We run car parks for offices and hospitals in crowded cities, and put up about 30 small parking structures a year.
We want a rotary parking tower: cars ride round an upright loop, and the one that is called for comes to a single entry at ground level.

1. It parks 12 cars, each of up to 2,150 kg.
2. It takes saloons up to 4,900 mm long, 1,850 mm wide over the body and 1,550 mm high, with 850 to 1,000 mm of the car ahead of the front axle.
3. Everything, with any ramp and fence, stands on a plot 6 m wide and 7.5 m long, and is no higher than 15.5 m.
4. Empty, it weighs at most 30 t, which is what our standard slab allows for besides the cars.
5. Any car reaches the entry within 4.5 minutes of the call, however the others are spread.
6. The supply is 415 V, three-phase. The drive motor is rated at no more than 9 kW.
7. The loop stays where it is when power fails, and also when the motor's own brake or its transmission fails.
8. It doesn't move while a person is in the bay or a car stands out of place. Guarding and stopping follow EN 14010.
9. Cars hang level enough, wherever they stand on their places, that nothing touches as they pass each other.
10. It works outdoors in all weathers, with up to 60 calls a day. Wear is made good on site with ordinary tools.
11. It arrives by ordinary lorry: no load is over 12 m long, 2.5 m wide and 3 m high. A crane and a small crew put it up.
12. We aim at a works cost of 90,000 euros a tower, at 30 towers a year.

---

**Twelve cars on a narrow plot**

The worst load isn't a full tower, which balances itself, but six full cars on one side and none on the other. That is 6 × 2,150 kg × 9.81 = 127 kN to lift.

A plot 6 m wide holds two stacks of cars side by side. I put five pallets on each side, one at the top and one at the bottom. Two endless chains carry them, one in each end frame, with the cars between.

If the pallets hung straight from the chain, its turns would need a radius of about 1,100 mm to keep the stacks apart, and the wheels would need 127 kN × 1.1 m = 140 kN m. Instead every fourth link is a triangle whose tip carries the pallet 630 mm outside the pins. The turns shrink to a radius of 601 mm and the torque to 76 kN m. The stacks then pass with 275 mm between their legs.

The car's height sets the pitch. The floor hangs 1,655 mm below the pivot, and the pallet's top tube leaves 1,598 mm over it. The deck reaches down to 1,730 mm, so a pitch of 1,840 mm lets it clear the tube below by 53 mm. That is four links of 460 mm, and 48 links make the loop.

**Driving from the ground**

A driven wheel at the top would pull the heavy strand up, but it puts gears and motor 12 m above anyone who services them. I drive at the bottom, and let the chain's rollers run over a fixed crown of wear steel at the top. That saves two wheels with their bearings, which helps the cost. The price is that the heavy strand is pushed up from below. Rails therefore hold the rollers on both sides all the way, and wear-steel tracks hold them round the lower turn.

Two motors would need to be kept in step. One motor and a shaft between the frames cost less. The shaft passes between the stacks, so it is a tube of 139.7 × 10 mm. Half the rated torque twists it by about 1.8 degrees, which is 4 mm at the chain. Half a gear coupling at each end takes up the frames' misalignment.

At 9 kW and 1,450 rpm the motor gives 59 N m. A 130:1 helical-bevel reducer, sprockets of 21 and 57 teeth, and a pinion of 17 teeth on a ring of 85 make 1,764:1. At 88% efficiency that is 92 kN m at the wheels, and 137 at the inverter's limit of one and a half times. Six cars on the straight ask 76; as pallets swing through the turns I estimate 87 at most. The duplex chain 24B-2 pulls 18.4 kN m / 0.346 m = 53 kN, against a breaking load of 360 for the chain that I specify; the standard itself asks for only 280.

The loop runs at 3.0 m/min. Turning one way only, the farthest car would be 11 pitches off, or 6.7 minutes. So it turns both ways, and six pitches take 3.7 minutes.

Each wheel has four hardened blocks that enter notches in every second link. Ring gear, blocks, pins and links are 42CrMo4. The joints turn on bronze bushes with graphite plugs, over hardened stainless sleeves, so they need no grease in the rain. I estimate 91 MPa on the worst bush, which is rated at 100; so thin a margin needs a full sum of the chain's forces before release.

Each crown stands on two M30 screws, which lift it by up to 50 mm. The loop then gains 100 mm, or 2 mm for each of its 48 joints. After that the bushes are renewed.

The motor's brake holds 100 N m × 1,764 = 176 kN m at the wheels. A spring-applied caliper on the rear end of the main shaft, behind the drive chain, holds 80 kN × 0.3 m × 5 = 120 kN m by itself.

**Pallets that pass each other**

The legs meet the deck 1,730 mm from its middle, but a deck reaches to 2,030 mm. Upright legs there would stand in the way of the neighbour's deck in the turns. So they splay by 26 degrees, to arms 2,520 mm from the middle.

The mass limit rules out a thick floor: every millimetre of sheet adds 730 kg over twelve decks. I use 3 mm sheet on seven stringers, three of them under each wheel track.

A car that stands off centre tilts its pallet. Each pallet has four wheels at the rear, two at pivot height and two at deck height, which run by turns in a fixed guide. The two pairs run in planes 40 mm apart, so that the channels can part at the upper turn.

No cable reaches a pallet. The control box hangs on the left entry column. Its cables run inside that column to the motor, and along the left fence to the rear. Light barriers, two light grids and two laser scanners watch the bay through a two-channel safety relay.

**Frames for thirty towers a year**

Thirty towers don't pay for casting patterns. The frames are sawn S355 tube and cut plate, welded in jigs and painted. The canopy's roof and the fence are light S235 tube. Gears, hubs and pins are machined. The gears' seats in each housing plate are milled in one set-up, since they fix the centres at 612 mm.

A mast is 10.3 m long and 2.7 m across its ties, and travels on edge with its columns off. The open arched canopy is 5.4 m wide, so it is split into three panels; the longest covers 2.3 m of the roof.

Wheels and lower tracks are fitted with the frames lying flat. The rear frame goes up first, then the spacer beams, the front frame and the shaft's tube. Pallets are hung by turns on either side from the bottom up, which keeps the loop balanced. Guide, canopy, ramp, fence and control box follow. Motor, brake and lower wheels all lie below 5.5 m, and are reached from a small mobile platform.

**Check against the brief**

1. Twelve cars of 2,150 kg: the twelve places are there; the load is to be tested. The drive's rating is only 5% over my estimated peak, and the inverter's overload covers short excess.
2. Car sizes: length and width met, height to be tested. The light grids stand 5,150 mm apart, with 1,055 mm ahead of the front axle and 4,095 behind it, where the longest car takes 4,050. There are 1,892 mm between the bolt heads on the deck's side rails, and 2,060 mm between the legs for the mirrors. A car of 1,550 mm has 48 mm over it when parked. As it climbs the ramp, its roof rises by up to 65 mm at the middle of the wheelbase, which is all the room under the height barrier's beam. That beam must go up, within the 48 mm over a parked car.
3. Plot and height: met, at 5.41 × 6.64 m and 13.89 m over the lifting eyes, against 6 × 7.5 m and 15.5 m.
4. Mass: met by estimate. I budgeted 23.5 t, and the pieces come to about 27 t of the 30 allowed. The changes named below aren't in that sum yet, and must fit into the other 3 t.
5. Call time: met, 3.7 minutes at most against 4.5.
6. Supply and motor: met, 415 V and 9 kW.
7. Holding: met by calculation if power, the motor's brake, the reducer or the drive chain fails, with 176 and 120 kN m against 87. Missed for the last gear stage: neither brake holds a lift chain whose pinion or ring gear breaks, nor one that breaks itself. Each mast needs spring-applied catches at the foot of both strands, which hold the links themselves at every stop and as soon as a strand falls out of step with the main shaft. Their strength, and the shock of stopping a falling strand, have to be worked out.
8. Guarding: missed at the fence, which is 1.14 m high while pallets pass 0.2 m behind it, within reach. It must be higher. The sensors are provided; EN 14010 is still to be assessed, also for an entry without a gate.
9. Level pallets: missed. I expect up to 2.1 degrees of tilt under load, and the rear guide bar then passes the neighbour's legs by only 17 mm. Even when they hang level, the legs pass the main shaft's couplings by only 17 mm too. A leg passes there 390 mm below its pivot, so 2.1 degrees of tilt take about 14 mm of that. The 3 mm left are too few for welded pallets and frames. The hanger plates must hold the pivots further out than 630 mm; how far has to be worked out from the tilt of a loaded trial pallet, and the loop must rise by as much, since the guide rails end only 6 mm above the slab.
10. Weather and wear: to be tested. The weak spots are the bushes and the lower turn, where one pin may press on the outer tracks with 130 kN if the chain is slack. The clips that hold the track then see about 220 MPa. The crown is reset with spanners; the bushes are pressed in, and a trial must show their life at 60 calls a day and their renewal on site.
11. Transport: met; the masts are the largest loads, 10.3 m long and 2.7 m high on edge, against 12 and 3 m; the ramp is the widest, 2.3 m against 2.5. How small a crew can put the tower up is to be tested.
12. Cost: not costed. One motor, the fixed crowns, and cut and welded stock serve it. Quotes and shop hours have yet to be set against the 90,000 euros.

Two things need care in the shop: long cutters may chatter in the module 12 tooth gaps, and cut edges must be broken by hand before painting.

The model below has neither the strand catches, nor the longer hanger plates, nor the raised loop, nor the higher fence and height beam yet. I won't release the tower for building until all five are drawn in and checked. Wind and earthquake are to be checked for each site.

design.py (build123d, millimetres) builds the pieces and their assembly, and ends with product, the parts list, where each made piece names the folder of its shop programs. Its other words: bodies: what moves as one, the first standing still; joins: how the copies of a body hold; joints: a tree, each at 0 in the pose drawn; loops: pins that close a linkage; couples: gears, screws, belts and cables; cables: drawn only; order: each copy with the way it comes from, and how far; show: about six seconds of the product at work; stands: false if it is held, hung or bolted down; mounted: what a wall, door or bench holds; carries: the load of its use; yearly: how many are made in a year; spec: the ratings, loads, sizes and flows of such a product; drives: what moves each axis; tools: tool points with their payload; unit: two parts of one bought reducer or screw. Part 1 of 5:

FILE: design.py
"""Rotary parking tower for twelve cars: two lift chains carry twelve swinging pallets round an upright loop.

x runs across the tower, y along the cars with the entry at -y. Sizes named _Y are distances from the tower's middle.
"""

import functools
import math
from collections import defaultdict, namedtuple

from build123d import *


X, Y, Z = Vector(1, 0, 0), Vector(0, 1, 0), Vector(0, 0, 1)
SIDES = (-1, 1)
ON_BASE = (Align.CENTER, Align.CENTER, Align.MIN)
HANGING = (Align.CENTER, Align.CENTER, Align.MAX)

Stock = namedtuple("Stock", "kind w h wall", defaults=(0, 0))  # w is the diameter of round stock
Cut = namedtuple("Cut", "stock length start end slant", defaults=(0, 0, "mitre"))  # a sawn length and the angles of its ends: a mitre runs across w, a bevel across h
Bore = namedtuple("Bore", "at along d depth kind", defaults=("drilled",))  # drilled, reamed, ground, tapped, fine, blind (tapped) or dowel (blind, reamed)
Strut = namedtuple("Strut", "cut foot head")  # a mitred member between two points (x, z)


def sin(degrees):
    return math.sin(math.radians(degrees))


def cos(degrees):
    return math.cos(math.radians(degrees))


def polar(radius, degrees, centre=(0, 0)):
    return centre[0] + radius * cos(degrees), centre[1] + radius * sin(degrees)


def grid(wide, high, centre=(0, 0)):
    return [(centre[0] + a * wide / 2, centre[1] + b * high / 2) for a in SIDES for b in SIDES]


def bolt_circle(diameter, count, first=0):
    return [polar(diameter / 2, first + 360 * k / count) for k in range(count)]


def through(spots, d, thickness, kind="drilled", top=None):
    return [Bore((x, y, top or thickness), (0, 0, -1), d, thickness, kind) for x, y in spots]


def strut(stock, foot, head, foot_face, head_face):
    """The faces that it meets are given by their slope from the horizontal."""
    slope = math.degrees(math.atan2(head[1] - foot[1], head[0] - foot[0]))
    return Strut(Cut(stock, math.dist(foot, head), *((face - slope) % 180 - 90 for face in (foot_face, head_face))), foot, head)


# ---- The loop
PALLETS, PITCH, LINKS_PER_PALLET = 12, 460, 4
LINKS = PALLETS * LINKS_PER_PALLET
LEVEL = PITCH * LINKS_PER_PALLET
WHEEL_PITCHES = 8
HALF_LINK = 180 / WHEEL_PITCHES
CHAIN_R = PITCH / 2 / sin(HALF_LINK)
CHORD_R = CHAIN_R * cos(HALF_LINK)
WHEEL_Z, LOOP_Z = 2970, 7567
BIGHT_RISE = 1.7  # the rollers lift so far over the crown at every pitch
CROWN_Z = LOOP_Z + (LINKS - WHEEL_PITCHES) * PITCH / 4 - BIGHT_RISE
CHAIN_Y = 2780
CHAIN_SAG = 5  # room for the lower bight, which rises and falls as the links pass
HANGER_REACH = 630
PAYLOAD_KG = 2150
PRESS_FIT, BEARING_FIT, WELD_FIT = 0.07, 0.04, 0.2  # on the diameter

# ---- Lift chain
LINK_R, NOTCHED_R, PLATE_T, NOTCHED_T, LINK_GAP = 45, 58, 14, 24, 25
PIN_D, PIN_PLAY = 40, 0.06
BUSH_BORE, BUSH_D, BUSH_PLAY = 60, 70, 0.15  # 0.08 of the play is left once the bush is pressed in
ROLLER_D, ROLLER_W, ROLLER_TREAD, ROLLER_CHEEK_D = 90, 32, 30, 56  # track roller NUTR4090
PLATE_OUT = LINK_GAP / 2 + PLATE_T
PIN_STACK, CLAMP_GAP = 2 * (PLATE_OUT + ROLLER_W), 1.5  # a shank ends so far short of the stack that its nut clamps
PIN_GRIP = PIN_STACK - CLAMP_GAP
PIN_HEAD_D, PIN_HEAD_H = 56, 6
STUD_D, STUD_L, RELIEF_D, RELIEF_L, SPLIT_PIN_D, SPLIT_PIN_AT = 24, 29, 19.5, 6, 5, 20  # M24 ends
TIP_R, SIGHT_D = 100, 50
HANGER_WINDOW = [(-105, 90, 30), (105, 90, 30), (0, 330, 50)]
PULL_R, PULL_D, NOTCH_R, NOTCH_FLARE = 465, 65, 35, 30
BELLY_X, BELLY_R = 75, 20
PIN_SPOTS = [(s * PITCH / 2, 0) for s in SIDES]
Flanged = namedtuple("Flanged", "bore side centres hole flange boss housing ring total race race_w race_at screw screw_length screw_at spigot spigot_l", defaults=(0, 0))
UCF210 = Flanged(50, 143, 111, 16, 16, 112, 40, 51.6, 54.6, 90, 24, 22, 10, 10, 47.5)  # JIS B 1559 square flange unit
SHAFT_UNIT = Flanged(90, 260, 219.1 * cos(45), 23, 25, 174, 50, 96, 78.3, 160, 40, 22, 12, 20, 64, 187.3, 18)  # roller flange cartridge, ISO 15 22218, pilot 7 3/8 in, bolt circle 8 5/8 in
TIP_SPOTS = grid(UCF210.centres, UCF210.centres, (0, HANGER_REACH))
PLATE_HOLES = through(PIN_SPOTS, PIN_D, PLATE_T, "reamed")
INNER_HANGER_HOLES = PLATE_HOLES + through(TIP_SPOTS, 15, PLATE_T)
OUTER_HANGER_HOLES = PLATE_HOLES + through(TIP_SPOTS, 14, PLATE_T, "tapped")
NOTCHED_HOLES = through(PIN_SPOTS, BUSH_D, NOTCHED_T, "ground")
TIP_SPACER_HOLES = through(grid(UCF210.centres, UCF210.centres), 15, LINK_GAP)


def headed(head_d, head_h, d, grip, shank=0):
    """Half outline (r, z) of a pin whose head lies under z = 0 and whose far end is threaded M24."""
    neck, r = grip + shank, STUD_D / 2
    return [(0, -head_h), (head_d / 2 - 1, -head_h), (head_d / 2, 1 - head_h), (head_d / 2, 0), (d / 2, 0), (d / 2, grip - 1), (d / 2 - 1, grip),
            *([(r, grip), (r, neck)] if shank else []), (RELIEF_D / 2, neck), (RELIEF_D / 2, neck + RELIEF_L), (r, neck + RELIEF_L),
            (r, neck + STUD_L + 13 * bool(shank) - 2), (r - 2, neck + STUD_L + 13 * bool(shank)), (0, neck + STUD_L + 13 * bool(shank))]


def split_pin_hole(grip):
    return [Bore((0, STUD_D / 2, grip + SPLIT_PIN_AT), (0, -1, 0), SPLIT_PIN_D, STUD_D)]


def sleeve(bore, steps):
    """Half outline of a bored piece with outer steps (diameter, to z), chamfered 1 at both ends."""
    r, length, starts = bore / 2, steps[-1][1], [0] + [z for _, z in steps]
    outer = [(d / 2, z) for (d, end), start in zip(steps, starts) for z in (start, end)]
    (first, _), (last, _) = outer[0], outer[-1]
    return [(r + 1, 0), (first - 1, 0), (first, 1), *outer[1:-1], (last, length - 1), (last - 1, length), (r + 1, length), (r, length - 1), (r, 1)]


CHAIN_PIN = headed(PIN_HEAD_D, PIN_HEAD_H, PIN_D - PIN_PLAY, PIN_GRIP)
CHAIN_PIN_HOLES = split_pin_hole(PIN_STACK)
LINK_SLEEVE = sleeve(PIN_D + PIN_PLAY, [(BUSH_BORE - BUSH_PLAY, LINK_GAP)])

# ---- End frames
MAST_TUBE, RUNG_TUBE, BRACE_TUBE = Stock("box", 150, 150, 10), Stock("box", 200, 150, 8), Stock("box", 80, 80, 4)
FRAME_IN = 2880
FRAME_Y, FRAME_OUT = FRAME_IN + MAST_TUBE.h / 2, FRAME_IN + MAST_TUBE.h
MAST_X, MAST_FOOT = 875, 1980
MAST_IN, MAST_OUT = MAST_X - MAST_TUBE.w / 2, MAST_X + MAST_TUBE.w / 2
MAST_LEG = Cut(MAST_TUBE, 5050)  # two butt-welded lengths make a leg
UPPER_MAST_LEG = Cut(MAST_TUBE._replace(wall=8), MAST_LEG.length)
MAST_TOP = MAST_FOOT + 2 * MAST_LEG.length
CAP_T = 6
RUNG, SILL = Cut(RUNG_TUBE, 2 * MAST_IN), Cut(MAST_TUBE, 2 * MAST_IN)
MOTOR_BEAM_Z, RUNG_Z = 3820, (6270, 8450, 10630, 11580)
RUNG_HALF = RUNG_TUBE.w / 2
DIAGONAL_FOOT, DIAGONAL_HEAD, DIAGONAL_Y = 745, 110, 2970
DIAGONAL = strut(BRACE_TUBE, (DIAGONAL_FOOT, RUNG_Z[0] + RUNG_HALF), (DIAGONAL_HEAD, RUNG_Z[1] - RUNG_HALF), 0, 0)
LOWER_DIAGONAL = strut(BRACE_TUBE, (DIAGONAL_FOOT, MOTOR_BEAM_Z + RUNG_HALF), (DIAGONAL_HEAD + 60, RUNG_Z[0] - RUNG_HALF), 0, 0)
SOLE_W, SOLE_D, SOLE_T, SOLE_Y = 440, 170, 20, 2935  # a doubler under the top rung
SOLE_Z = RUNG_Z[3] - RUNG_HALF - SOLE_T
TOP_DIAGONAL = strut(BRACE_TUBE._replace(wall=6), (MAST_IN, 10820), (DIAGONAL_HEAD + 40, SOLE_Z), 90, 0)
COLUMN, COLUMN_X = Cut(Stock("box", 200, 200, 8), 5920), 1490
COLUMN_HALF = COLUMN.stock.w / 2
BASE_W, BASE_T, ANCHOR_SPOTS, ANCHOR_HOLE, DUCT_D = 450, 25, grid(340, 340), 35, 60  # M30 anchors
TIE, TIE_Z = Cut(Stock("box", 300, 150, 8), 390), (2130, 3950, 5770)
SHOULDER_BRACE = strut(Stock("box", 100, 80, 5), (1270, TIE_Z[2] + TIE.stock.w / 2), (MAST_OUT, 6290), 0, 90)
Splice = namedtuple("Splice", "w h t bolt spots")  # an end plate bolted to a tapped pad of the same size
CLEARANCE = {5: 5.5, 6: 6.6, 8: 9, 10: 11, 12: 13.5, 14: 15.5, 16: 17.5, 20: 22, 24: 26}  # ISO 273 medium
TIE_JOINT = Splice(440, 200, 25, 20, grid(376, 136))
CABLE_WAY_Z, CABLE_WAY_D = 3860, 70  # from the column through tie and mast into the motor beam
CABLE_EXIT_X = 360
LOWER_LEG_HOLES = [Bore((MAST_TUBE.w / 2, 0, CABLE_WAY_Z - MAST_FOOT), (-1, 0, 0), CABLE_WAY_D, MAST_TUBE.w)]
TETHER_AT, RESISTOR_SPOTS = (60, -70), grid(840, 100)  # on the outer faces of the motor beam and the brake beam


def beam_holes(exit_x, spots, thread):
    """A cable exit on top, and threads at spots (x, z) in the outer face."""
    return ([Bore((RUNG_HALF, 0, MAST_IN + exit_x), (-1, 0, 0), CABLE_WAY_D, RUNG_TUBE.wall)]
            + [Bore((z, -RUNG_TUBE.h / 2, MAST_IN + x), (0, 1, 0), thread, RUNG_TUBE.wall, "tapped") for x, z in spots])


MOTOR_BEAM_HOLES, BRAKE_BEAM_HOLES = beam_holes(CABLE_EXIT_X, [TETHER_AT], 5), beam_holes(-CABLE_EXIT_X, RESISTOR_SPOTS, 8)
SIGN_W, SIGN_H, SIGN_T = 330, 100, 3
NOTICE_W, NOTICE_H, NOTICE_X = 480, 300, 1090

# ---- Chain tracks and crowns
TRACK_BAR, GUARD_BAR = Stock("rect", 70, 25), Stock("rect", 50, 30)  # a pair of rails for each row of rollers; the links show between them
TRACK_FOOT, INNER_RAIL_FOOT, TRACK_HEAD = WHEEL_Z - CHAIN_SAG, 3190, 11610
OUTER_RAIL, INNER_RAIL = (Cut(TRACK_BAR, (TRACK_HEAD - foot) / 2) for foot in (TRACK_FOOT, INNER_RAIL_FOOT))  # two butt-welded lengths make a rail
RAIL_TONGUE = Cut(Stock("rect", 50, 12), 70)  # those of the rails and of the crown lie side by side, and bridge the tensioner's travel
TRACK_HALF, TRACK_MOUTH = ROLLER_D / 2 + 2, 30
TRACK_SIDE, TRACK_BACK = TRACK_HALF + TRACK_BAR.w, TRACK_MOUTH + TRACK_BAR.h
BRACKET_T, BRACKET_OFF_RUNG, BRACKET_THROAT, HEAD_THROAT, BRACKET_BACK = 20, 330, 94, 76, 140
FOOT_BRACKET_Z, BRACKET_SPAN = 3300, 800  # more brackets divide every longer span


def bracket_cheek(throat, back):
    """Half a bracket: it reaches round the pins' ends and holds a pair of rails."""
    lip = TRACK_SIDE + 18
    return [(-125, 32), (-TRACK_SIDE, 32), (-TRACK_SIDE, TRACK_BACK), (-56, TRACK_BACK), (-30, throat), (30, throat), (56, TRACK_BACK),
            (TRACK_SIDE, TRACK_BACK), (TRACK_SIDE, 38), (lip, 38), (lip, 75), (80, back), (-140, back), (-185, 75)]


def track_bracket(back):
    """The cheek on the cars' side has only the pins' heads to clear."""
    return bracket_cheek(BRACKET_THROAT, back) + [(x, -y) for x, y in bracket_cheek(HEAD_THROAT, 116)[::-1]]


GUARD_IN, GUARD_OUT = CHAIN_R + TRACK_HALF, CHAIN_R + TRACK_HALF + GUARD_BAR.w
GUARD_R = (GUARD_IN + GUARD_OUT) / 2
CROWN_T, CROWN_SKIRT, CROWN_R = 25, 475, 554
CROWN_OUT = TRACK_MOUTH + CROWN_T
CROWN_GUARD = [CROWN_SKIRT, (180, GUARD_R), CROWN_SKIRT]  # bent pieces are lists of straights and (angle, radius)
CROWN_STAY, CROWN_STAY_SPOTS = Cut(Stock("round", 80), 120), grid(290, 480)
CROWN_RIB, CROWN_RIB_X, CROWN_FOOT_Z = Cut(Stock("box", 100, 100, 8), 770), (-290, 0, 290), 11750
CROWN_BACK = CROWN_OUT + CROWN_RIB.stock.h
CROWN_FOOT_W, CROWN_FOOT_D, CROWN_FOOT_T = 710, CROWN_OUT + CROWN_BACK, 25
JACK_SPOTS, JACK_D, JACK_L, JACK_GUSSET_AT = [(s * 145, 0) for s in SIDES], 30, 130, 45  # chain tensioner, in the chain's plane
JACK_PAD_W, JACK_PAD_D, JACK_PAD_T, JACK_PAD_Z = 420, 285, 35, RUNG_Z[3] + RUNG_HALF
JACK_PAD_HOLES = through(JACK_SPOTS, JACK_D, JACK_PAD_T, "tapped")
TAKE_UP, LET_DOWN = 50, 10  # the crown's travel; it takes up 2 of wear in each of a chain's joints
LUG_W, LUG_H, LUG_T, LUG_SLOT_Z, WASHER_T = 100, 155, 20, 65, 3
CROWN_BOSS = Cut(Stock("round", 60), FRAME_OUT - CHAIN_Y - CROWN_BACK)
CROWN_BOSS_HOLES = [Bore((0, 0, CROWN_BOSS.length), (0, 0, -1), 20, 30, "blind")]
CLIP_T, CLIP_DROP, CLIP_BACK, CLIP_HEEL_R = 20, 400, 130, 656
GUARD_CLIP_THROAT = [(540, 80), (CROWN_R, BRACKET_THROAT), (640, BRACKET_THROAT)]


def clip(back, throat):
    """Outline (radius, y) of a clip that reaches from a turn's inner plate round the pins' ends to the back of its outer track."""
    return [(450, CROWN_OUT), (540, CROWN_OUT), *throat, (CLIP_HEEL_R, back), (GUARD_OUT, back),
            (GUARD_OUT, 110), (GUARD_OUT - 20, CLIP_BACK), (480, CLIP_BACK)]


def gusset(reach, depth=RUNG_TUBE.w - 16):
    """Outline of a gusset under a plate that overhangs a rung."""
    return [(0, 0), (-reach, 0), (-reach, -20), (-20, -depth), (0, -depth)]


# The lower turn: the pull blocks push the heavier strand up, and its rollers bear on the outer tracks
TURN_IN_R, TURN_JOINT, TURN_WINDOW_D, TURN_WINDOW_R = 520, 2, 200, 310
TURN_LEG = INNER_RAIL_FOOT - TURN_JOINT - WHEEL_Z
TURN_BRACKET_ANGLES = [s * a for s in SIDES for a in (8, 33, 58, 87)]  # from straight down; a clip faces each bracket
TURN_CLIP_THROAT = [(CROWN_R, HEAD_THROAT), (CLIP_HEEL_R, HEAD_THROAT)]  # the clip fills the room between the pins' heads and the decks' guide wheels
TURN_CLIP_FILLET = 12
TURN_STAY_Z, RAIL_HEEL = 3160, CHAIN_R + TRACK_SIDE + WELD_FIT / 2
TURN_HORN = [(GUARD_R, TURN_JOINT), (RAIL_HEEL, TURN_JOINT), (RAIL_HEEL, -40), (RAIL_HEEL + 25, -40), (RAIL_HEEL + 25, 20), (GUARD_R, 100)]  # backs the outer rail's foot

# ---- Drive housing and wheels
HOUSING_T, HOUSING_OUT = 35, 2990
HOUSING_IN = HOUSING_OUT - HOUSING_T
TURN_BRACKET = [(TURN_IN_R, CROWN_OUT), (552, CROWN_OUT), (566, BRACKET_THROAT), (640, BRACKET_THROAT), (656, CROWN_OUT), (GUARD_OUT, CROWN_OUT),
                (720, HOUSING_IN - CHAIN_Y), (TURN_IN_R, HOUSING_IN - CHAIN_Y)]
HOUSING_LOW, HOUSING_HIGH = MAST_FOOT + MAST_TUBE.w, MOTOR_BEAM_Z - RUNG_HALF
RIB_TUBE, RIB_AT = Stock("box", 40, 40, 4), 400
UPRIGHT_RIB = Cut(RIB_TUBE, HOUSING_HIGH - HOUSING_LOW)
MIDDLE_RIB, SIDE_RIB = Cut(RIB_TUBE, 2 * RIB_AT - RIB_TUBE.w), Cut(RIB_TUBE, MAST_IN - RIB_AT - RIB_TUBE.w / 2)
MODULE, RING_TEETH, PINION_TEETH, PROFILE_SHIFT, BACKLASH = 12, 85, 17, 0.5, 0.4  # the pinion's teeth are shifted out, the ring's in
DEDENDUM = 1.35  # in modules; too coarse for the hob, the teeth are milled and have round roots
RING_TIP_R, PINION_TIP_R = MODULE * (RING_TEETH / 2 + 1 - PROFILE_SHIFT), MODULE * (PINION_TEETH / 2 + 1 + PROFILE_SHIFT)
GEAR_CENTRES = MODULE * (RING_TEETH + PINION_TEETH) / 2
SHAFT_Z = WHEEL_Z + GEAR_CENTRES
COVER_D, COVER_T, COVER_SPOTS = 700, 45, bolt_circle(640, 24, 7.5)
BEARING_BORE, BEARING_PITCH, BEARING_D, BEARING_W = 150, 187, 225, 56  # ISO 15, 23030
HUB_Y, HUB_D, HUB_WAIST, HUB_SPOTS = 2765, 292, 205, bolt_circle(260, 12)
RING_Y, RING_T, RIM_R, NAVE_R, SPOKE_HALF, WINDOW_R = 2845, 89, 425, 170, 16, 30  # ground from plate of 90
WHEEL_W = RING_Y + RING_T - HUB_Y
AXLE_NECK_D, AXLE_L, JOURNAL_L = 175, HOUSING_OUT + COVER_T - HUB_Y - CLAMP_GAP, WHEEL_W - CLAMP_GAP
JOURNAL_R, HUB_SEAT_R = (BEARING_BORE - BEARING_FIT) / 2, (BEARING_D - BEARING_FIT) / 2  # g6 under the rings that stand, N7 round those that turn
CARRIER_AXLE = [(0, 0), (JOURNAL_R - 1, 0), (JOURNAL_R, 1), (JOURNAL_R, JOURNAL_L), (AXLE_NECK_D / 2, JOURNAL_L), (AXLE_NECK_D / 2, AXLE_L - 1), (AXLE_NECK_D / 2 - 1, AXLE_L), (0, AXLE_L)]
AXLE_CAP_T, AXLE_CAP_SPOTS = HUB_Y - CHAIN_Y + TRACK_MOUTH, bolt_circle(100, 6)
CARRIER_AXLE_HOLES = [Bore((x, y, 0), (0, 0, 1), 20, 36, "blind") for x, y in AXLE_CAP_SPOTS] + [Bore((0, 0, AXLE_L), (0, 0, -1), 24, 36, "blind")]
WHEEL_HUB = sleeve(HUB_WAIST, [(HUB_D, RING_Y - HUB_Y), (2 * HUB_SEAT_R - BEARING_FIT, WHEEL_W - BEARING_W)])
WHEEL_HUB = [(HUB_SEAT_R + 1, 0), *WHEEL_HUB[1:-1], (HUB_WAIST / 2, BEARING_W), (HUB_SEAT_R, BEARING_W), (HUB_SEAT_R, 1)]
WHEEL_HUB_HOLES = through(HUB_SPOTS, 16, 24, "blind", top=RING_Y - HUB_Y)
BEARING_GAP = WHEEL_W - 2 * BEARING_W
BEARING_SPACER = sleeve(BEARING_BORE + 0.5, [(AXLE_NECK_D, 10), (HUB_WAIST - 2, BEARING_GAP - 10), (AXLE_NECK_D, BEARING_GAP)])
PULL_ANGLES, PULL_L, PULL_FOOT_T, PULL_FILLET, PULL_NOSE_R, PULL_CORNER_R = range(45, 360, 90), 50, 30, 5, 42, 20
PULL_BOLTS, PULL_DOWELS, PULL_DOWEL_D = [(-30, 85), (-80, 85), (-80, -85), (-30, -85)], [(-50, -48), (-50, 48)], 25  # from the head, x outward
PULL_BLOCK_HOLES = through(PULL_BOLTS, CLEARANCE[16], PULL_FOOT_T) + through(PULL_DOWELS, PULL_DOWEL_D, PULL_FOOT_T)
TARGET_R = 445  # two bolt heads on the ring pass the stop switch, one for each pallet
TARGET_SPOTS = bolt_circle(2 * TARGET_R, 2)


def under_pull_blocks(spots):
    return [polar(y, angle + 90, polar(PULL_R + x, angle)) for angle in PULL_ANGLES for x, y in spots]


RING_HOLES = (through(HUB_SPOTS, CLEARANCE[16], RING_T) + through(under_pull_blocks(PULL_DOWELS), PULL_DOWEL_D, RING_T)
              + [Bore((x, y, 0), (0, 0, 1), 16, 28, "blind") for x, y in under_pull_blocks(PULL_BOLTS)] + through(TARGET_SPOTS, 20, 48, "blind", top=RING_T))
BRIDGE_W, BRIDGE_H, BRIDGE_T, BRIDGE_Y, PILOT_D = 940, 270, 20, 2650, SHAFT_UNIT.spigot + BEARING_FIT
BRIDGE_SPOTS, BRIDGE_DOWEL_D, BRIDGE_DOWEL_AT = grid(860, 150), 12, (0, 25)  # the dowels' holes are reamed once the teeth bear across their width
BRIDGE_DOWELS = [(x + BRIDGE_DOWEL_AT[0], y + BRIDGE_DOWEL_AT[1]) for x, y in BRIDGE_SPOTS]
BRIDGE_POST = Cut(Stock("round", 75), HOUSING_IN - BRIDGE_Y)
BRIDGE_POST_HOLES = through([(0, 0)], 20, 35, "blind", top=BRIDGE_POST.length) + through([BRIDGE_DOWEL_AT], BRIDGE_DOWEL_D, 24, "dowel", top=BRIDGE_POST.length)
BRIDGE_HOLES = (through(BRIDGE_SPOTS, CLEARANCE[20], BRIDGE_T) + through(BRIDGE_DOWELS, BRIDGE_DOWEL_D, BRIDGE_T, "reamed")
                + through(grid(SHAFT_UNIT.centres, SHAFT_UNIT.centres), 20, BRIDGE_T, "tapped"))
SWITCH_AT, SWITCH_FACE_Y, SWITCH_L = (0, -TARGET_R), 2952, 60
SIGHT_HOLE_AT, SIGHT_HOLE_D = (0, -670), 40  # shows how the chain lies in the lower turn
HOUSING_BORES = [(0, 0, AXLE_NECK_D + WELD_FIT), (0, GEAR_CENTRES, PILOT_D)]  # milled in one set-up, they set the gears' centres
HOUSING_HOLES = (through(COVER_SPOTS, 16, HOUSING_T, "tapped") + through(grid(SHAFT_UNIT.centres, SHAFT_UNIT.centres, (0, GEAR_CENTRES)), 20, HOUSING_T, "tapped")
                 + through([SWITCH_AT], 30, HOUSING_T, "fine") + through([SIGHT_HOLE_AT], SIGHT_HOLE_D, HOUSING_T))
COVER_HOLES = through(COVER_SPOTS, CLEARANCE[16], COVER_T)

# ---- Main shaft and chain stage
SHAFT_D, SHAFT_PLAY, SHAFT_Y, SHAFT_SHOULDER, SHAFT_L, SHAFT_TIP_D = 90, 0.06, 2355, 715, 745, 30
SHAFT_R, SHAFT_TIP_R = (SHAFT_D - SHAFT_PLAY) / 2, (SHAFT_TIP_D - SHAFT_PLAY) / 2
SPLINE_MODULE, SPLINE_TEETH, SPLINE_BORE, SPLINE_PLAY = 2.5, 40, 96, 0.06  # centred on its tips
SPLINE = (293, 617)  # the splined collar, with the hub and the pinion on it, fills the room between the two bearings
SPLINE_D = SPLINE_MODULE * (SPLINE_TEETH + 2)
ROOT_FILLET = [(0, 0.28), (0.12, 0.1), (0.38, 0)]  # as the hob leaves it: height and added width, in modules
PINION_SHAFT = [(0, 0), (SHAFT_R - 1, 0), (SHAFT_R, 1), (SHAFT_R, SPLINE[0]), (SPLINE_D / 2, SPLINE[0]), (SPLINE_D / 2, SPLINE[1]), (SHAFT_R, SPLINE[1]),
                (SHAFT_R, SHAFT_SHOULDER - 1), (SHAFT_R - 1, SHAFT_SHOULDER), (SHAFT_TIP_R, SHAFT_SHOULDER), (SHAFT_TIP_R, SHAFT_L - 1), (SHAFT_TIP_R - 1, SHAFT_L), (0, SHAFT_L)]
KEY_W, KEY_H, KEY_L, KEY_FLOOR, KEYWAY_TOP, KEY_AT = 25, 14, 160, 36, 50.4, 85  # DIN 6885 for a shaft of 90
BOSS_D, SET_SCREW_L, PINION_FACE = 140, 20, (30, 120)
PINION_Y = RING_Y + 3 - PINION_FACE[0]  # the pull blocks' feet pass beside its teeth
PINION_L = SHAFT_Y + SPLINE[1] - PINION_Y
PINION = sleeve(SPLINE_BORE, [(BOSS_D, PINION_FACE[0]), (2 * PINION_TIP_R, PINION_FACE[1]), (BOSS_D, PINION_L)])


def set_screw_hole(z):
    return [Bore((0, -BOSS_D / 2, z), (0, 1, 0), 12, (BOSS_D - SHAFT_D) / 2 + 2, "tapped")]


DRIVE_PITCH, DRIVE_ROLLER, DRIVE_LINKS, SMALL_TEETH, LARGE_TEETH, SPROCKET_CENTRES = 38.1, 25.4, 78, 21, 57, 709  # ISO 606 24B-2
SPROCKET_T, ROW_PITCH, CHAIN_INSIDE, SEAT_R, SEAT_HALF, TOOTH_H, SIDE_RELIEF, RELIEF_ANGLE = 23.6, 48.36, 25.4, 12.9, 65, 8, 4, 30  # to the same standard
SPROCKET_Y, SPROCKET_GAP, SPROCKET_FLANGE_D, SPROCKET_SPOTS = 2695, ROW_PITCH - SPROCKET_T, 216, bolt_circle(180, 8, 22.5)  # the flange between the two rows of teeth
CHAIN_ASIDE = (CHAIN_INSIDE - SPROCKET_T) / 2 - 0.1  # the chain floats sideways until its plates meet the teeth
SPROCKET_HOLES = through(SPROCKET_SPOTS, 16.5, SPROCKET_T)
Hub = namedtuple("Hub", "y length flange outline holes")


def sprocket_hub(bore, y, length, holes=()):
    flange = SPROCKET_Y - y
    return Hub(y, length, flange, sleeve(bore, [(BOSS_D, flange), (SPROCKET_FLANGE_D, flange + SPROCKET_GAP), (BOSS_D, length)]),
               [*holes, *through(SPROCKET_SPOTS, 16.5, SPROCKET_GAP, top=flange + SPROCKET_GAP)])


SHAFT_HUB, MOTOR_HUB = sprocket_hub(SPLINE_BORE, SHAFT_Y + SPLINE[0], PINION_Y - SHAFT_Y - SPLINE[0]), sprocket_hub(SHAFT_D, 2615, 170, set_screw_hole(156))
# Half a gear coupling at each end of the tube lets the frames lean by a degree, and stand 8 nearer or further apart
COUPLING_Y, COUPLING_L, COUPLING_D, COUPLING_T, SHAFT_FLANGE_T, COUPLING_SPOTS = 2350, 175, 240, 25, 20, bolt_circle(208, 8, 22.5)
COUPLING_SLEEVE_D, COUPLING_SLEEVE_L, COUPLING_TEETH_D, COUPLING_TEETH = 172, 100, 156, (45, 75)
COUPLING_HUB_HOLES = set_screw_hole(135)
SHAFT_FLANGE_HOLES = through(COUPLING_SPOTS, 16.5, SHAFT_FLANGE_T)
SHAFT_TUBE = Cut(Stock("tube", 139.7, wall=10), 2 * COUPLING_Y - SHAFT_FLANGE_T)
SHAFT_ENCODER_Y, SHAFT_ENCODER_L, ENCODER_HUB_D, TETHER_T = 3073, 45, 44, 2

# ---- Safety brake on the main shaft's rear end
DISC_D, DISC_T, DISC_Y, PAD_R, PAD_GAP = 700, 19.5, SPROCKET_Y + SPROCKET_GAP, 300, 1.5
DISC_HOLES = through(SPROCKET_SPOTS, 16.5, DISC_T)
CALIPER_W, CALIPER_SEAT_T, CALIPER_FOOT_T, CALIPER_SPOTS = 460, 25, 32, grid(400, 90) + grid(290, 90)
CALIPER_SEAT_HOLES = through(CALIPER_SPOTS, 20, CALIPER_SEAT_T, "tapped")
RESISTOR_L, RESISTOR_W, RESISTOR_H, RESISTOR_OFF, RESISTOR_FOOT_T = 800, 400, 130, 40, 3

# ---- Gear motor and its adjustable base
MOTOR_Y, OUTPUT_Z, OUTPUT_HEIGHT, REDUCER_RATIO = 2945, SHAFT_Z + SPROCKET_CENTRES, 290, 130
CASE_W, CASE_D, CASE_TOP, CASE_FOOT_T, COLLAR_D = 330, 290, 410, 30, 105
MOTOR_D, STATOR_L, COWL_L = 260, 330, 280
ROTOR_D, BRAKE_D, BRAKE_L, ENCODER_D, ENCODER_L = 48, 254, 100, 100, 70
SHELF_W, SHELF_D, SHELF_T, MOTOR_BASE_T = 530, 340, 25, 25
SHELF_Z = MOTOR_BEAM_Z + RUNG_HALF
MOTOR_STUD_SPOTS, MOTOR_FOOT_SPOTS, MOTOR_STUD_L = grid(450, 270), grid(396, 120), 130
SHELF_HOLES = through(MOTOR_STUD_SPOTS, 24, SHELF_T, "tapped")
MOTOR_BASE_HOLES = through(MOTOR_STUD_SPOTS, CLEARANCE[24], MOTOR_BASE_T) + through(MOTOR_FOOT_SPOTS, 20, MOTOR_BASE_T, "tapped")
GUSSET_T, GUSSET_X = 15, 250
HOOD_FLAT, HOOD_R, HOOD_NOSE_R, HOOD_SIDE, HOOD_LEAN, LID_T = Stock("rect", 10, 135), 143, 60, 175, 15, 3  # a V round the main shaft's front end
HOOD_FLANK = [HOOD_SIDE, (45 - HOOD_LEAN, HOOD_R), HOOD_R - HOOD_NOSE_R]
HOOD = [*HOOD_FLANK, (90, HOOD_NOSE_R), *HOOD_FLANK[::-1]]

# ---- Spacer beams and bracing between the frames
SPACER_JOINT = Splice(220, 180, 18, 16, grid(160, 110))
SPACER_Y = FRAME_IN - 2 * SPACER_JOINT.t
SPACER_BEAM = Cut(Stock("box", 150, 100, 5), 2 * SPACER_Y)
BRACING_SLOPE, BRACING_X, BRACING_EYE, BRACING_THREAD = 21, 12, 50, 170
BRACING_LUG = Cut(Stock("rect", 80, 80), 80, BRACING_SLOPE)  # it spans the beam from web to web
BRACING_LUG_HOLES = [Bore((BRACING_LUG.stock.w / 2, BRACING_X, BRACING_EYE), (-1, 0, 0), CLEARANCE[20], BRACING_LUG.stock.w)]
BRACING_SPAN = (RUNG_Z[1] - RUNG_Z[0] - SPACER_BEAM.stock.w - 2 * BRACING_EYE * cos(BRACING_SLOPE)) / sin(BRACING_SLOPE)
BRACING_BAR = Cut(Stock("round", 20), round(BRACING_SPAN + BRACING_LUG.stock.w + 55, -1))

# ---- Pallet; heights are measured down from its pivot
DECK_W, DECK_L, DECK_T, FLOOR_DROP, RAIL_DROP = 2030, 4060, 3, 1655, 1660
SIDE_RAIL = Cut(Stock("box", 60, 140, 4), DECK_L)
FLOOR_W = DECK_W - 2 * SIDE_RAIL.stock.w
DECK_TUBE = Stock("box", 60, 60, 4)
END_BEARER, END_BEARER_Y = Cut(DECK_TUBE, FLOOR_W), (DECK_L - DECK_TUBE.w) / 2
STRINGER, STRINGER_X = Cut(Stock("box", 50, 30, 2), DECK_L - 2 * DECK_TUBE.w), (-850, -700, -550, 0, 550, 700, 850)  # three under each wheel track
DECK_BEARER, BEARER_Y = Cut(Stock("box", 40, 80, 4), FLOOR_W), [END_BEARER_Y * k / 3 for k in range(-2, 3)]
BEARER_DROP = FLOOR_DROP + DECK_T + DECK_TUBE.w / 2
WHEEL_STOP, WHEEL_STOP_Y = Cut(Stock("angle", 60, 60, 6), 1700), 1700
WHEEL_HUMP, WHEEL_HUMP_Y = Cut(Stock("angle", 50, 50, 4), WHEEL_STOP.length), 1330  # the front wheels stand between it and the stop
ARM, ARM_Y, ARM_CAP_T = Cut(Stock("box", 160, 80, 6), 1620), 2520, 15
ARM_IN, ARM_OUT = ARM_Y - ARM.stock.h / 2, ARM_Y + ARM.stock.h / 2
TOP_TUBE = Cut(Stock("tube", 114.3, wall=6), 2 * ARM_IN)
AXLE_D, AXLE_Y, AXLE_SHOULDER, AXLE_END = 69.8, 2470, 228, 280
AXLE_SEAT_D, AXLE_SEAT_L, AXLE_TAPER = 90, 96, 5  # the seat nearly fills the top tube's end, and stops short of the guide rail
AXLE_R, AXLE_SEAT_R = AXLE_D / 2, (AXLE_SEAT_D - WELD_FIT) / 2
STUB_AXLE = [(0, 0), (AXLE_SEAT_R - 1, 0), (AXLE_SEAT_R, 1), (AXLE_SEAT_R, AXLE_SEAT_L), (AXLE_R, AXLE_SEAT_L + AXLE_TAPER), (AXLE_R, AXLE_SHOULDER - 1), (AXLE_R - 1, AXLE_SHOULDER),
             (UCF210.bore / 2, AXLE_SHOULDER), (UCF210.bore / 2, AXLE_END - 1), (UCF210.bore / 2 - 1, AXLE_END), (0, AXLE_END)]
LEG_TUBE, LEG_SPLAY, LEG_STUB, LEG_R = Stock("tube", 63.5, wall=6), 26, 115, 230
LEG = [LEG_STUB, (90, LEG_R), 1665]
FOOT_T, FOOT_Y, FOOT_BOLT_Z, FOOT_BOLTS = 15, 1730, 38, (-90, 90)
LEG_FOOT = [(-130, -70), (130, -70), (130, 70), (70, 130), (-70, 130), (-130, 70)]
LEG_X = DECK_W / 2 + FOOT_T + LEG_TUBE.w / 2
LEG_FOOT_HOLES = through([(y, FOOT_BOLT_Z) for y in FOOT_BOLTS], 14, FOOT_T, "tapped")
RAIL_SLEEVE = Cut(Stock("tube", 21.3, wall=3), SIDE_RAIL.stock.w)
SIDE_RAIL_HOLES = [Bore((SIDE_RAIL.stock.w / 2, FOOT_BOLT_Z, DECK_L / 2 + e * FOOT_Y + y), (-1, 0, 0), RAIL_SLEEVE.stock.w + WELD_FIT, SIDE_RAIL.stock.w) for e in SIDES for y in FOOT_BOLTS]
GUIDE_WHEEL_X = 690
GUIDE_BAR_MITRE = 45  # its undercut ends pass over the next pallet's legs in the turns
GUIDE_BAR, GUIDE_STAY, GUIDE_STAY_X = Cut(Stock("box", 60, 80, 4), 1460, -GUIDE_BAR_MITRE, GUIDE_BAR_MITRE), Cut(DECK_TUBE, ARM_IN - DECK_L / 2), 590
ARM_HOLES = [Bore((0, ARM.stock.h / 2, ARM.length / 2), (0, -1, 0), AXLE_SEAT_D, ARM.stock.h)]
GUIDE_SLEEVE = Cut(Stock("tube", 48.3, wall=12), ARM.stock.h)


def guide_pin_holes(cut):
    return [Bore((0, cut.stock.h / 2, cut.length / 2 + s * GUIDE_WHEEL_X), (0, -1, 0), GUIDE_SLEEVE.stock.w + WELD_FIT, cut.stock.h) for s in SIDES]


REAR_ARM_HOLES, GUIDE_BAR_HOLES = ARM_HOLES + guide_pin_holes(ARM), guide_pin_holes(GUIDE_BAR)
GUIDE_SPACER = Cut(Stock("tube", 57, wall=8), 40)  # the deck's wheels run so far behind the arm's
GUIDE_PIN, DECK_GUIDE_PIN = (headed(PIN_HEAD_D, PIN_HEAD_H, PIN_D - PIN_PLAY, ROLLER_W + spacer - CLAMP_GAP, 70) for spacer in (0, GUIDE_SPACER.length))

# ---- Anti-swing guide at the rear: it follows the pivots' path, one wheel offset further out.
# The deck's wheel has an unbroken channel from the bottom into the upper turn; the arm's wheel has its own over the top.
GUIDE_CHANNEL, GUIDE_FLAT, GUIDE_BACK = Stock("channel", 125, 50, 8), Stock("rect", 8, 40), 2660
ARM_GUIDE_BACK = GUIDE_BACK - GUIDE_SPACER.length
GUIDE_X = CHAIN_R + HANGER_REACH + GUIDE_WHEEL_X
TURN_R = CHORD_R + HANGER_REACH
EASE_R = TURN_R + CHAIN_R  # leads from the straight into the turn, from half a pitch before its centre
GUIDE_FLANGE = (GUIDE_CHANNEL.w - GUIDE_CHANNEL.wall) / 2
FORK_SWEEP, SWITCH_AFTER = 35, 860


def beside(moves, offset):
    """The same straights and bends, so far further out."""
    return [(move[0], move[1] + offset) if isinstance(move, tuple) else move for move in moves]


GUIDE_BEND, FORK = ([(HALF_LINK, EASE_R), (sweep - HALF_LINK, TURN_R)] for sweep in (90, FORK_SWEEP))
INNER_BEND, OUTER_BEND = (beside(GUIDE_BEND, s * GUIDE_FLANGE) for s in SIDES)
FORK_LEAD, FORK_FLANGE = [*beside(FORK, -GUIDE_FLANGE), (35, 480)], [*beside(FORK, GUIDE_FLANGE), 360]  # both flare by 50
GUIDE_HORN = [(14, 150), 85]  # flares every other mouth by 25
KEEPER_FROM, KEEPER = 8, [(32, TURN_R)]  # degrees from the bottom: here a swing moves the deck's wheel along its channel, so the arm's wheel is held
INNER_KEEPER, OUTER_KEEPER = (beside(KEEPER, s * GUIDE_FLANGE) for s in SIDES)
KEEPER_STAY, KEEPER_STAY_Z = Cut(GUIDE_CHANNEL, 800), 1900
LOW_TURN_Z = WHEEL_Z - 3
BEND_Z = (LOW_TURN_Z - BEARER_DROP + PITCH / 2, CROWN_Z - PITCH / 2)
FORK_Z = BEND_Z[1] - BEARER_DROP
SHORT_GUIDE = Cut(GUIDE_CHANNEL, BEARER_DROP - SWITCH_AFTER)
SCARF_Z, SCARF = 6000, -60  # the rail above this joint is reset with the crown
LONG_GUIDE, UPPER_GUIDE = Cut(GUIDE_CHANNEL, SCARF_Z - BEND_Z[0], 0, SCARF, "bevel"), Cut(GUIDE_CHANNEL, FORK_Z - SCARF_Z - LET_DOWN, SCARF, 0, "bevel")
FISHPLATE_W, FISHPLATE_L, FISHPLATE_T, FISHPLATE_SPOTS, SMALL_WASHER_T = 100, 260, 10, [(s * 25, 50) for s in SIDES], 2
UPPER_GUIDE_HOLES = [Bore((x, 0, z - LET_DOWN), (0, 1, 0), 10, GUIDE_CHANNEL.wall, "tapped") for x, z in FISHPLATE_SPOTS]
WING_JOINT, WING_PLATE_H, WING_PLATE_T, WING_PAD_DROP = Splice(200, 140, 18, 16, [(-72, 30), (72, 30)]), 110, 15, 10
WING_STACK = WING_JOINT.t + WING_PLATE_T
WING_END = round(GUIDE_X) + BRACE_TUBE.w / 2
MAST_OUTRIGGER_Z, COLUMN_OUTRIGGER_Z, WING_TOP_Z, WING_POST_X = (7850, 9650, 10800, 11610), (600, 1640, 3950, 5780), 12420, 1450
MAST_OUTRIGGER = Cut(BRACE_TUBE, WING_END - MAST_OUT - WING_STACK)
COLUMN_OUTRIGGER = Cut(BRACE_TUBE, WING_END - COLUMN_X - COLUMN_HALF - WING_STACK)
TOP_OUTRIGGER = Cut(BRACE_TUBE, WING_END - MAST_X + BRACE_TUBE.w / 2)
WING_POST = Cut(BRACE_TUBE, WING_TOP_Z - MAST_OUTRIGGER_Z[3] - BRACE_TUBE.w)
WING_SEAT_Z = MAST_TOP + CAP_T + WING_JOINT.h / 2 + WING_PAD_DROP
WING_STUB = Cut(BRACE_TUBE, WING_TOP_Z - BRACE_TUBE.w / 2 - WING_SEAT_Z + WING_PLATE_H / 2)
GUIDE_STANDOFF, LONG_STANDOFF = (Cut(DECK_TUBE, FRAME_Y - BRACE_TUBE.w / 2 - back) for back in (GUIDE_BACK, ARM_GUIDE_BACK))

# ---- Canopy
HEAD_BEAM, POST_TUBE, POST_X = Cut(Stock("box", 200, 120, 6), 1900), Stock("box", 120, 120, 5), 860
POST_Y = FRAME_OUT + POST_TUBE.h / 2
POST_JOINT = Splice(250, 120, 18, 16, grid(190, 64))
POST_FOOT = MAST_TOP + 2 * POST_JOINT.t
ARCH_TUBE, ROOF_TUBE, ROOF_RIB_TUBE = Stock("box", 80, 60, 4), Stock("box", 50, 50, 3), Stock("box", 60, 50, 4)
ARCH_Y, CHORD_Y = POST_Y + ARCH_TUBE.h / 2, POST_Y - ARCH_TUBE.h / 2
ARCH_R, ARCH_HALF, ARCH_TOP = 6000, 26, 13735
ARCH_CENTRE = (0, ARCH_TOP - ARCH_R)
SOFFIT_R = ARCH_R - ARCH_TUBE.w / 2
ROOF_RIB_R = SOFFIT_R + ROOF_RIB_TUBE.w / 2
END_ARCH, ROOF_RIB, ROOF_RIB_Y = [(2 * ARCH_HALF, ARCH_R)], [(2 * ARCH_HALF, ROOF_RIB_R)], [1030 * k for k in range(3)]
ROOF_SPLICE_Y, ROOF_SPLICE_W, ROOF_SPLICE_T, ROOF_SPLICE_SPOTS = 900, 130, 8, [(0, -48), (0, 48)]  # it travels as three panels that fit a lorry
EAVE = Cut(Stock("box", 100, 60, 4), 3200 - ROOF_SPLICE_Y - ROOF_SPLICE_T)
PURLIN, PURLIN_ANGLES = Cut(ROOF_TUBE, ARCH_Y + ARCH_TUBE.h / 2 - ROOF_SPLICE_Y - ROOF_SPLICE_T), (-18, -11, -4.5, 4.5, 11, 18)
MIDDLE_EAVE, MIDDLE_PURLIN = (Cut(cut.stock, 2 * (ROOF_SPLICE_Y - ROOF_SPLICE_T)) for cut in (EAVE, PURLIN))
EAVE_X, CHORD_Z = polar(ARCH_R, 90 - ARCH_HALF, ARCH_CENTRE)
POST_IN, POST_OUT = POST_X - POST_TUBE.w / 2, POST_X + POST_TUBE.w / 2


def soffit(x, below=0.3):
    """The point under the arch at x, and the arch's slope there."""
    return (x, ARCH_CENTRE[1] + math.sqrt((SOFFIT_R - below) ** 2 - x * x)), -math.degrees(math.asin(x / (SOFFIT_R - below)))


def up_to_arch(stock, foot, foot_face, x, below=0.3):
    head, slope = soffit(x, below)
    return strut(stock, foot, head, foot_face, slope)


CANOPY_POST = up_to_arch(POST_TUBE, (POST_X, POST_FOOT), 0, POST_X, CAP_T + 0.4)
MIDDLE_CHORD = Cut(ARCH_TUBE, 2 * POST_IN)
SIDE_CHORD = strut(ARCH_TUBE, (POST_OUT, CHORD_Z), (EAVE_X, CHORD_Z), 90, 90 - ARCH_HALF)
RAKING_STRUT = strut(ARCH_TUBE, (POST_OUT, 12200), (2440, CHORD_Z - ARCH_TUBE.w / 2), 90, 0)
TRUSS_POST = up_to_arch(ROOF_TUBE, (1560, CHORD_Z - 30), 0, 1600, 0.1)
KNEE_BRACE = up_to_arch(ROOF_TUBE, (POST_IN, 13230), 90, 130)
EYE_D, EYE_HOLE, EYE_H, EYE_STEM, EYE_T, EYE_ANGLE = 110, 60, 85, 50, 20, 5.5

# ---- Fence and ramp
FENCE_X, FENCE_FRONT, SIDE_BAY = 2550, -3015, 2045
FENCE_REAR = FENCE_FRONT + 3 * SIDE_BAY
FENCE_FLAT, FENCE_FLAT_Z, FENCE_BOLT_Z = Cut(Stock("rect", 8, 40), 1015), 120, (300, 980)  # ends a panel, and is bolted to a column or corner post
REAR_BAY = 2 * (FENCE_X - FENCE_FLAT.stock.w) / 3
RETURN_BAY = FENCE_X - COLUMN_X - COLUMN_HALF + ROOF_TUBE.w / 2 - FENCE_FLAT.stock.w
FENCE_FOOT_W, FENCE_FOOT_T, FENCE_ANCHORS = 160, 10, [(-55, -55), (55, 55)]

GUIDE_FOOT = [(0, FENCE_FOOT_T), (150, FENCE_FOOT_T), (150, 25), (15, 150), (0, 150)]  # holds the anti-swing rail's lower end
FENCE_POST, FENCE_RAIL_TUBE, FENCE_BAR_TUBE, FENCE_RAIL_Z = Cut(ROOF_TUBE, 1130), Stock("box", 40, 40, 2), Stock("box", 25, 25, 2), (140, 845, 1115)
SIDE_FENCE_RAIL, REAR_FENCE_RAIL, RETURN_FENCE_RAIL = (Cut(FENCE_RAIL_TUBE, bay - ROOF_TUBE.w) for bay in (SIDE_BAY, REAR_BAY, RETURN_BAY))
LONG_FENCE_BAR, SHORT_FENCE_BAR = (Cut(FENCE_BAR_TUBE, FENCE_RAIL_Z[k + 1] - FENCE_RAIL_Z[k] - FENCE_RAIL_TUBE.w) for k in (0, 1))
FENCE_FLAT_HOLES, CORNER_POST_HOLES = ([Bore((cut.stock.w / 2, 0, z - foot), (-1, 0, 0), CLEARANCE[10], cut.stock.w) for z in FENCE_BOLT_Z]
                                       for cut, foot in ((FENCE_FLAT, FENCE_FLAT_Z), (FENCE_POST, FENCE_FOOT_T)))
RAMP_TOE, RAMP_L, RAMP_T, RAMP_SLOPE, RAMP_FOOT_Y = 3435, 1385, 6, 5, -2200
RAMP_KERB, RAMP_RIB_T, RAMP_RIB_X, RAMP_RIB_NOSE = Cut(DECK_TUBE, 1170), 8, (-1000, -750, -500, 0, 500, 750, 1000), 120

# ---- Guards of the bay, on the side fences
GRID_Y = (-2595, 2555)  # the light grids lie inside all the steel that a car passes, which starts at -2630 and 2570; cars to 4,900 fit
GRID_PLATE_W, GRID_PLATE_H, GRID_PLATE_T, GRID_PLATE_Z = 110, 760, 5, 500
GRID_AT, GRID_L, GRID_W, SCANNER_AT, SCANNER_W, SENSOR_FOOT_T = 65, 480, 50, -245, 80, 3  # heights on the plate
GRID_SPOTS, SCANNER_SPOTS = grid(80, 400), grid(96, 50)
GRID_PLATE_HOLES = through([(x, y + up) for spots, up in ((GRID_SPOTS, GRID_AT), (SCANNER_SPOTS, SCANNER_AT)) for x, y in spots], 5, GRID_PLATE_T, "tapped")

# ---- Control box
BOX_W, BOX_H, BOX_D, BOX_R, BOX_T, BOX_BACK_T, BOX_FRONT_T, BOX_Z = 680, 760, 231, 40, 2, 5, 2, 1620
SEAL_W, SEAL_T, SEAL_GAP, SEALING_WASHER_T = 12, 3, 2, 1.6  # foam tape, squeezed by a third down to the spacers
BOX_RIM = BOX_BACK_T + BOX_D
BOX_DOOR = BOX_RIM + SEAL_GAP
BOX_X, BOX_Y = -COLUMN_X - COLUMN_HALF - BOX_W / 2, -FRAME_Y - COLUMN_HALF + BOX_DOOR + BOX_FRONT_T
BOX_WAY = FRAME_Y + BOX_Y  # depth in the box of the column's middle
BOX_BOLTS, BOX_WAY_Z, BOX_WAY_D, BOX_SEAM, BOND_Z = grid(110, 560), -120, 90, 0.5, -220
Run = namedtuple("Run", "d level aside")  # a cable's place in the grommets: its wiring level in the box, and its offset across
MOTOR_RUNS = {"motor": Run(15, 133, 18), "brake": Run(8, 146, -22), "encoder": Run(7, 154, 20), "shaft encoder": Run(7, 161, -12), "stop switch": Run(5, 167, 5)}
BRAKE_RUNS = {"safety brake": Run(8, 134, -14), "resistor": Run(8, 137, 0)}
REAR_RUNS = BRAKE_RUNS | {"rear barrier": Run(5, 144, -9)}
FENCE_RUNS = REAR_RUNS | {"front grid": Run(5, 147, 6), "rear grid": Run(5, 150, -3), "front scanner": Run(5, 157, 9), "rear scanner": Run(5, 159, -1)}
RUNS = MOTOR_RUNS | FENCE_RUNS | {"supply": Run(18, 116, -8), "entry barrier": Run(5, 173, -16), "height barrier": Run(5, 179, -2)}
BOX_WALL_HOLES = [Bore((BOX_W / 2, z, BOX_WAY - BOX_BACK_T + y), (-1, 0, 0), d, BOX_T) for y, z, d in
                  [(0, BOX_WAY_Z, BOX_WAY_D), (0, BOND_Z, CLEARANCE[5]), *((y, z, CLEARANCE[8]) for y, z in BOX_BOLTS)]]
PANEL_W, PANEL_H, PANEL_AT, STOP_AT, ISOLATOR_AT, SOUNDER_AT, BUTTON_HOLE = 320, 240, (120, -80), (90, 180), (-270, 290), (-20, -310), 22.5  # IEC 60947-5-1
PANEL_SPOTS = grid(PANEL_W + 14, PANEL_H - 40)
PANEL_HOLES = [Bore((x, y, 0), (0, 0, 1), 5, 8.5) for x, y in PANEL_SPOTS]
RIM_W, RIM_T, DOOR_SCREW_IN, SEAL_IN = 30, 6, 12, 19
DOOR_SPOTS = grid(BOX_W / 2, BOX_H - 2 * DOOR_SCREW_IN) + grid(BOX_W - 2 * DOOR_SCREW_IN, BOX_H / 2)
RIM_HOLES = through(DOOR_SPOTS, 6, RIM_T, "tapped")
HINGE_D, HINGE_L, HINGE_PIN_D, HINGE_PIN_L, HINGE_OFF, HINGE_LEAF = 12, 40, 7, 25, 7, 22
HINGE_SPOTS = [(-BOX_W / 2 - HINGE_OFF, s * 280) for s in SIDES]
INVERTER_AT, INVERTER_SPOTS = (-215, -40), grid(150, 340)
DIN_RAIL_L, DIN_RAIL_X, DIN_RAIL_Y = 320, 70, (200, 30, -200)
DIN_RAIL_SPOTS = [(DIN_RAIL_X + s * (DIN_RAIL_L / 2 - 10), y) for y in DIN_RAIL_Y for s in SIDES]
FAN_AT, OUTLET_AT, VENT_CUTOUT, VENT_SPOTS, FAN_DEPTH = (150, -95), (-261, 270), 124, grid(138, 138), 60
EARTH_AT, DOOR_EARTH_AT, LUG_RING_T = (280, -260), (60, -290), 1
BOX_BACK_HOLES = through([(INVERTER_AT[0] + x, INVERTER_AT[1] + y) for x, y in INVERTER_SPOTS] + DIN_RAIL_SPOTS + [EARTH_AT]
                         + [(u + x, v + y) for u, v in (FAN_AT, OUTLET_AT) for x, y in VENT_SPOTS], 5, BOX_BACK_T, "tapped")
BEAM_Z, SENSOR_WAY_Z, SENSOR_WAY_D = 700, 170, 50
HEIGHT_BEAM_Z = 1615  # a car of 1,550 on the ramp passes under it


def column_hole(side, y, z, d, kind="drilled"):
    """In the wall toward the tower's middle (side 1) or away from it."""
    return Bore((side * COLUMN_HALF, y, z - BASE_T), (-side, 0, 0), d, COLUMN.stock.wall, kind)


def entry_holes(side):
    """For both light barriers and the fence."""
    return ([column_hole(1, 0, z, 30, "fine") for z in (BEAM_Z, HEIGHT_BEAM_Z)]
            + [column_hole(-1, side * (FRAME_Y + FENCE_FRONT), z, 10, "tapped") for z in FENCE_BOLT_Z])


COLUMN_WAYS = [column_hole(-1, 0, SENSOR_WAY_Z, SENSOR_WAY_D), column_hole(1, 0, CABLE_WAY_Z, CABLE_WAY_D)]
COLUMN_HOLES, ENTRY_COLUMN_HOLES = COLUMN_WAYS + [column_hole(1, 0, BEAM_Z, 30, "fine")], entry_holes(-1)
CONTROL_COLUMN_HOLES = (COLUMN_WAYS + entry_holes(1) + [column_hole(-1, 0, BOX_Z + BOX_WAY_Z, BOX_WAY_D)]
                        + [column_hole(-1, y, BOX_Z + z, 8, "tapped") for y, z in BOX_BOLTS] + [column_hole(-1, 0, BOX_Z + BOND_Z, 5, "tapped")])

# ---- The parked cars. Rows: y, half width, underside, waist line, half width of the top, top
Car = namedtuple("Car", "rows side_windows screens lamp axles")
SALOON = Car([(-2230, 620, 420, 760, 470, 810), (-2180, 770, 330, 880, 580, 950), (-2000, 850, 270, 930, 620, 1020), (-1720, 885, 220, 945, 620, 1050), (-1350, 895, 190, 950, 570, 1250),
              (-900, 900, 175, 945, 560, 1400), (-350, 900, 170, 935, 570, 1440), (200, 900, 170, 920, 570, 1390), (620, 898, 170, 900, 600, 1200), (1020, 892, 175, 870, 640, 990),
              (1450, 880, 185, 810, 630, 910), (1850, 830, 200, 720, 590, 810), (2080, 720, 230, 630, 510, 700), (2160, 540, 300, 550, 400, 600)],
             [[(-1350, 1010), (-380, 975), (-420, 1320), (-880, 1290)], [(-300, 972), (680, 945), (140, 1290), (-340, 1322)]],
             [[(560, -1650), (470, -1020)], [(490, 260), (640, 960)]], (-1950, 770, 900), (-1290, 1440))
HATCHBACK = Car([(-1820, 640, 400, 760, 500, 810), (-1780, 760, 310, 890, 580, 980), (-1680, 825, 250, 930, 590, 1170), (-1500, 860, 210, 940, 570, 1380), (-1250, 870, 185, 940, 570, 1440),
                 (-800, 870, 175, 935, 575, 1460), (-300, 870, 170, 925, 575, 1460), (220, 870, 170, 915, 570, 1410), (620, 868, 170, 900, 590, 1210), (1000, 862, 175, 870, 620, 1000),
                 (1400, 850, 185, 820, 610, 920), (1780, 810, 200, 740, 580, 830), (2000, 710, 230, 650, 510, 720), (2080, 540, 300, 560, 400, 610)],
                [[(-1250, 990), (-400, 970), (-420, 1335), (-1100, 1325)], [(-320, 968), (690, 945), (160, 1305), (-340, 1335)]],
                [[(560, -1740), (490, -1510)], [(490, 280), (620, 950)]], (-1660, 720, 895), (-1220, 1400))
TYRE_D, TYRE_W, TRACK_IN, RIM_D = 640, 220, 660, 450
FRONT_AXLE_Y = 1500  # between the hump and the stop


# ======== Sketches and features that many pieces share

def profile(stock, plane=Plane.XY):
    """The section of a stock bar: w along x, h along y. Channels stand on their back, angles on their corner."""
    with BuildSketch(plane) as s:
        if stock.kind == "box":
            RectangleRounded(stock.w, stock.h, 2 * stock.wall)
            RectangleRounded(stock.w - 2 * stock.wall, stock.h - 2 * stock.wall, stock.wall, mode=Mode.SUBTRACT)
        elif stock.kind == "channel":
            Rectangle(stock.w, stock.h, align=(Align.CENTER, Align.MIN))
            with Locations((0, stock.wall)):
                Rectangle(stock.w - 2 * stock.wall, stock.h, align=(Align.CENTER, Align.MIN), mode=Mode.SUBTRACT)
        elif stock.kind == "angle":
            Rectangle(stock.w, stock.wall, align=Align.MIN)
            Rectangle(stock.wall, stock.h, align=Align.MIN)
        elif stock.kind == "rect":
            Rectangle(stock.w, stock.h)
        else:
            Circle(stock.w / 2)
            if stock.wall:
                Circle(stock.w / 2 - stock.wall, mode=Mode.SUBTRACT)
    return s.sketch


def outline(points, plane=Plane.XY):
    area = sum(a[0] * b[1] - a[1] * b[0] for a, b in zip(points, points[1:] + points[:1]))
    with BuildSketch(plane) as s:
        Polygon(*(points if area > 0 else points[::-1]), align=None)
    return s.sketch


def wrapped(circles):
    """The face inside a band drawn anticlockwise round the circles (x, y, r)."""
    pairs = list(zip(circles, circles[1:] + circles[:1]))
    ways = [math.degrees(math.atan2(b[1] - a[1], b[0] - a[0]) - math.acos((a[2] - b[2]) / math.dist(a[:2], b[:2]))) for a, b in pairs]
    with BuildSketch() as s:
        with BuildLine():
            for k, (a, b) in enumerate(pairs):
                middle = ways[k - 1] + (ways[k] - ways[k - 1]) % 360 / 2
                ThreePointArc(polar(a[2], ways[k - 1], a), polar(a[2], middle, a), polar(a[2], ways[k], a))
                Line(polar(a[2], ways[k], a), polar(b[2], ways[k], b))
        make_face()
    return s.sketch


def plate(w, h, r, holes=()):
    """A rectangle with round corners, or a disc if h is None, with holes (spots, diameter)."""
    with BuildSketch() as s:
        if h is None:
            Circle(w / 2)
        elif r:
            RectangleRounded(w, h, r)
        else:
            Rectangle(w, h)
        for spots, d in holes:
            with Locations(*spots):
                Circle(d / 2, mode=Mode.SUBTRACT)
    return s.sketch


def disc(d, bore=0, holes=()):
    return plate(d, None, 0, [*holes, *([([(0, 0)], bore)] if bore else [])])


def centre_line(moves, start=(0, 0)):
    """Straights and left-hand bends, setting out along x."""
    here, heading = start, 0
    with BuildLine() as line:
        for move in moves:
            if isinstance(move, tuple):
                angle, radius = move
                centre = polar(radius, heading + 90, here)
                CenterArc(centre, radius, heading - 90, angle)
                heading += angle
                here = polar(radius, heading - 90, centre)
            else:
                Line(here, polar(move, heading, here))
                here = polar(move, heading, here)
    return line.wire()


def run_end(moves):
    """Where those straights and bends end, x pointing on."""
    line = centre_line(moves)
    return Plane(line @ 1, x_dir=line % 1, z_dir=Z).location
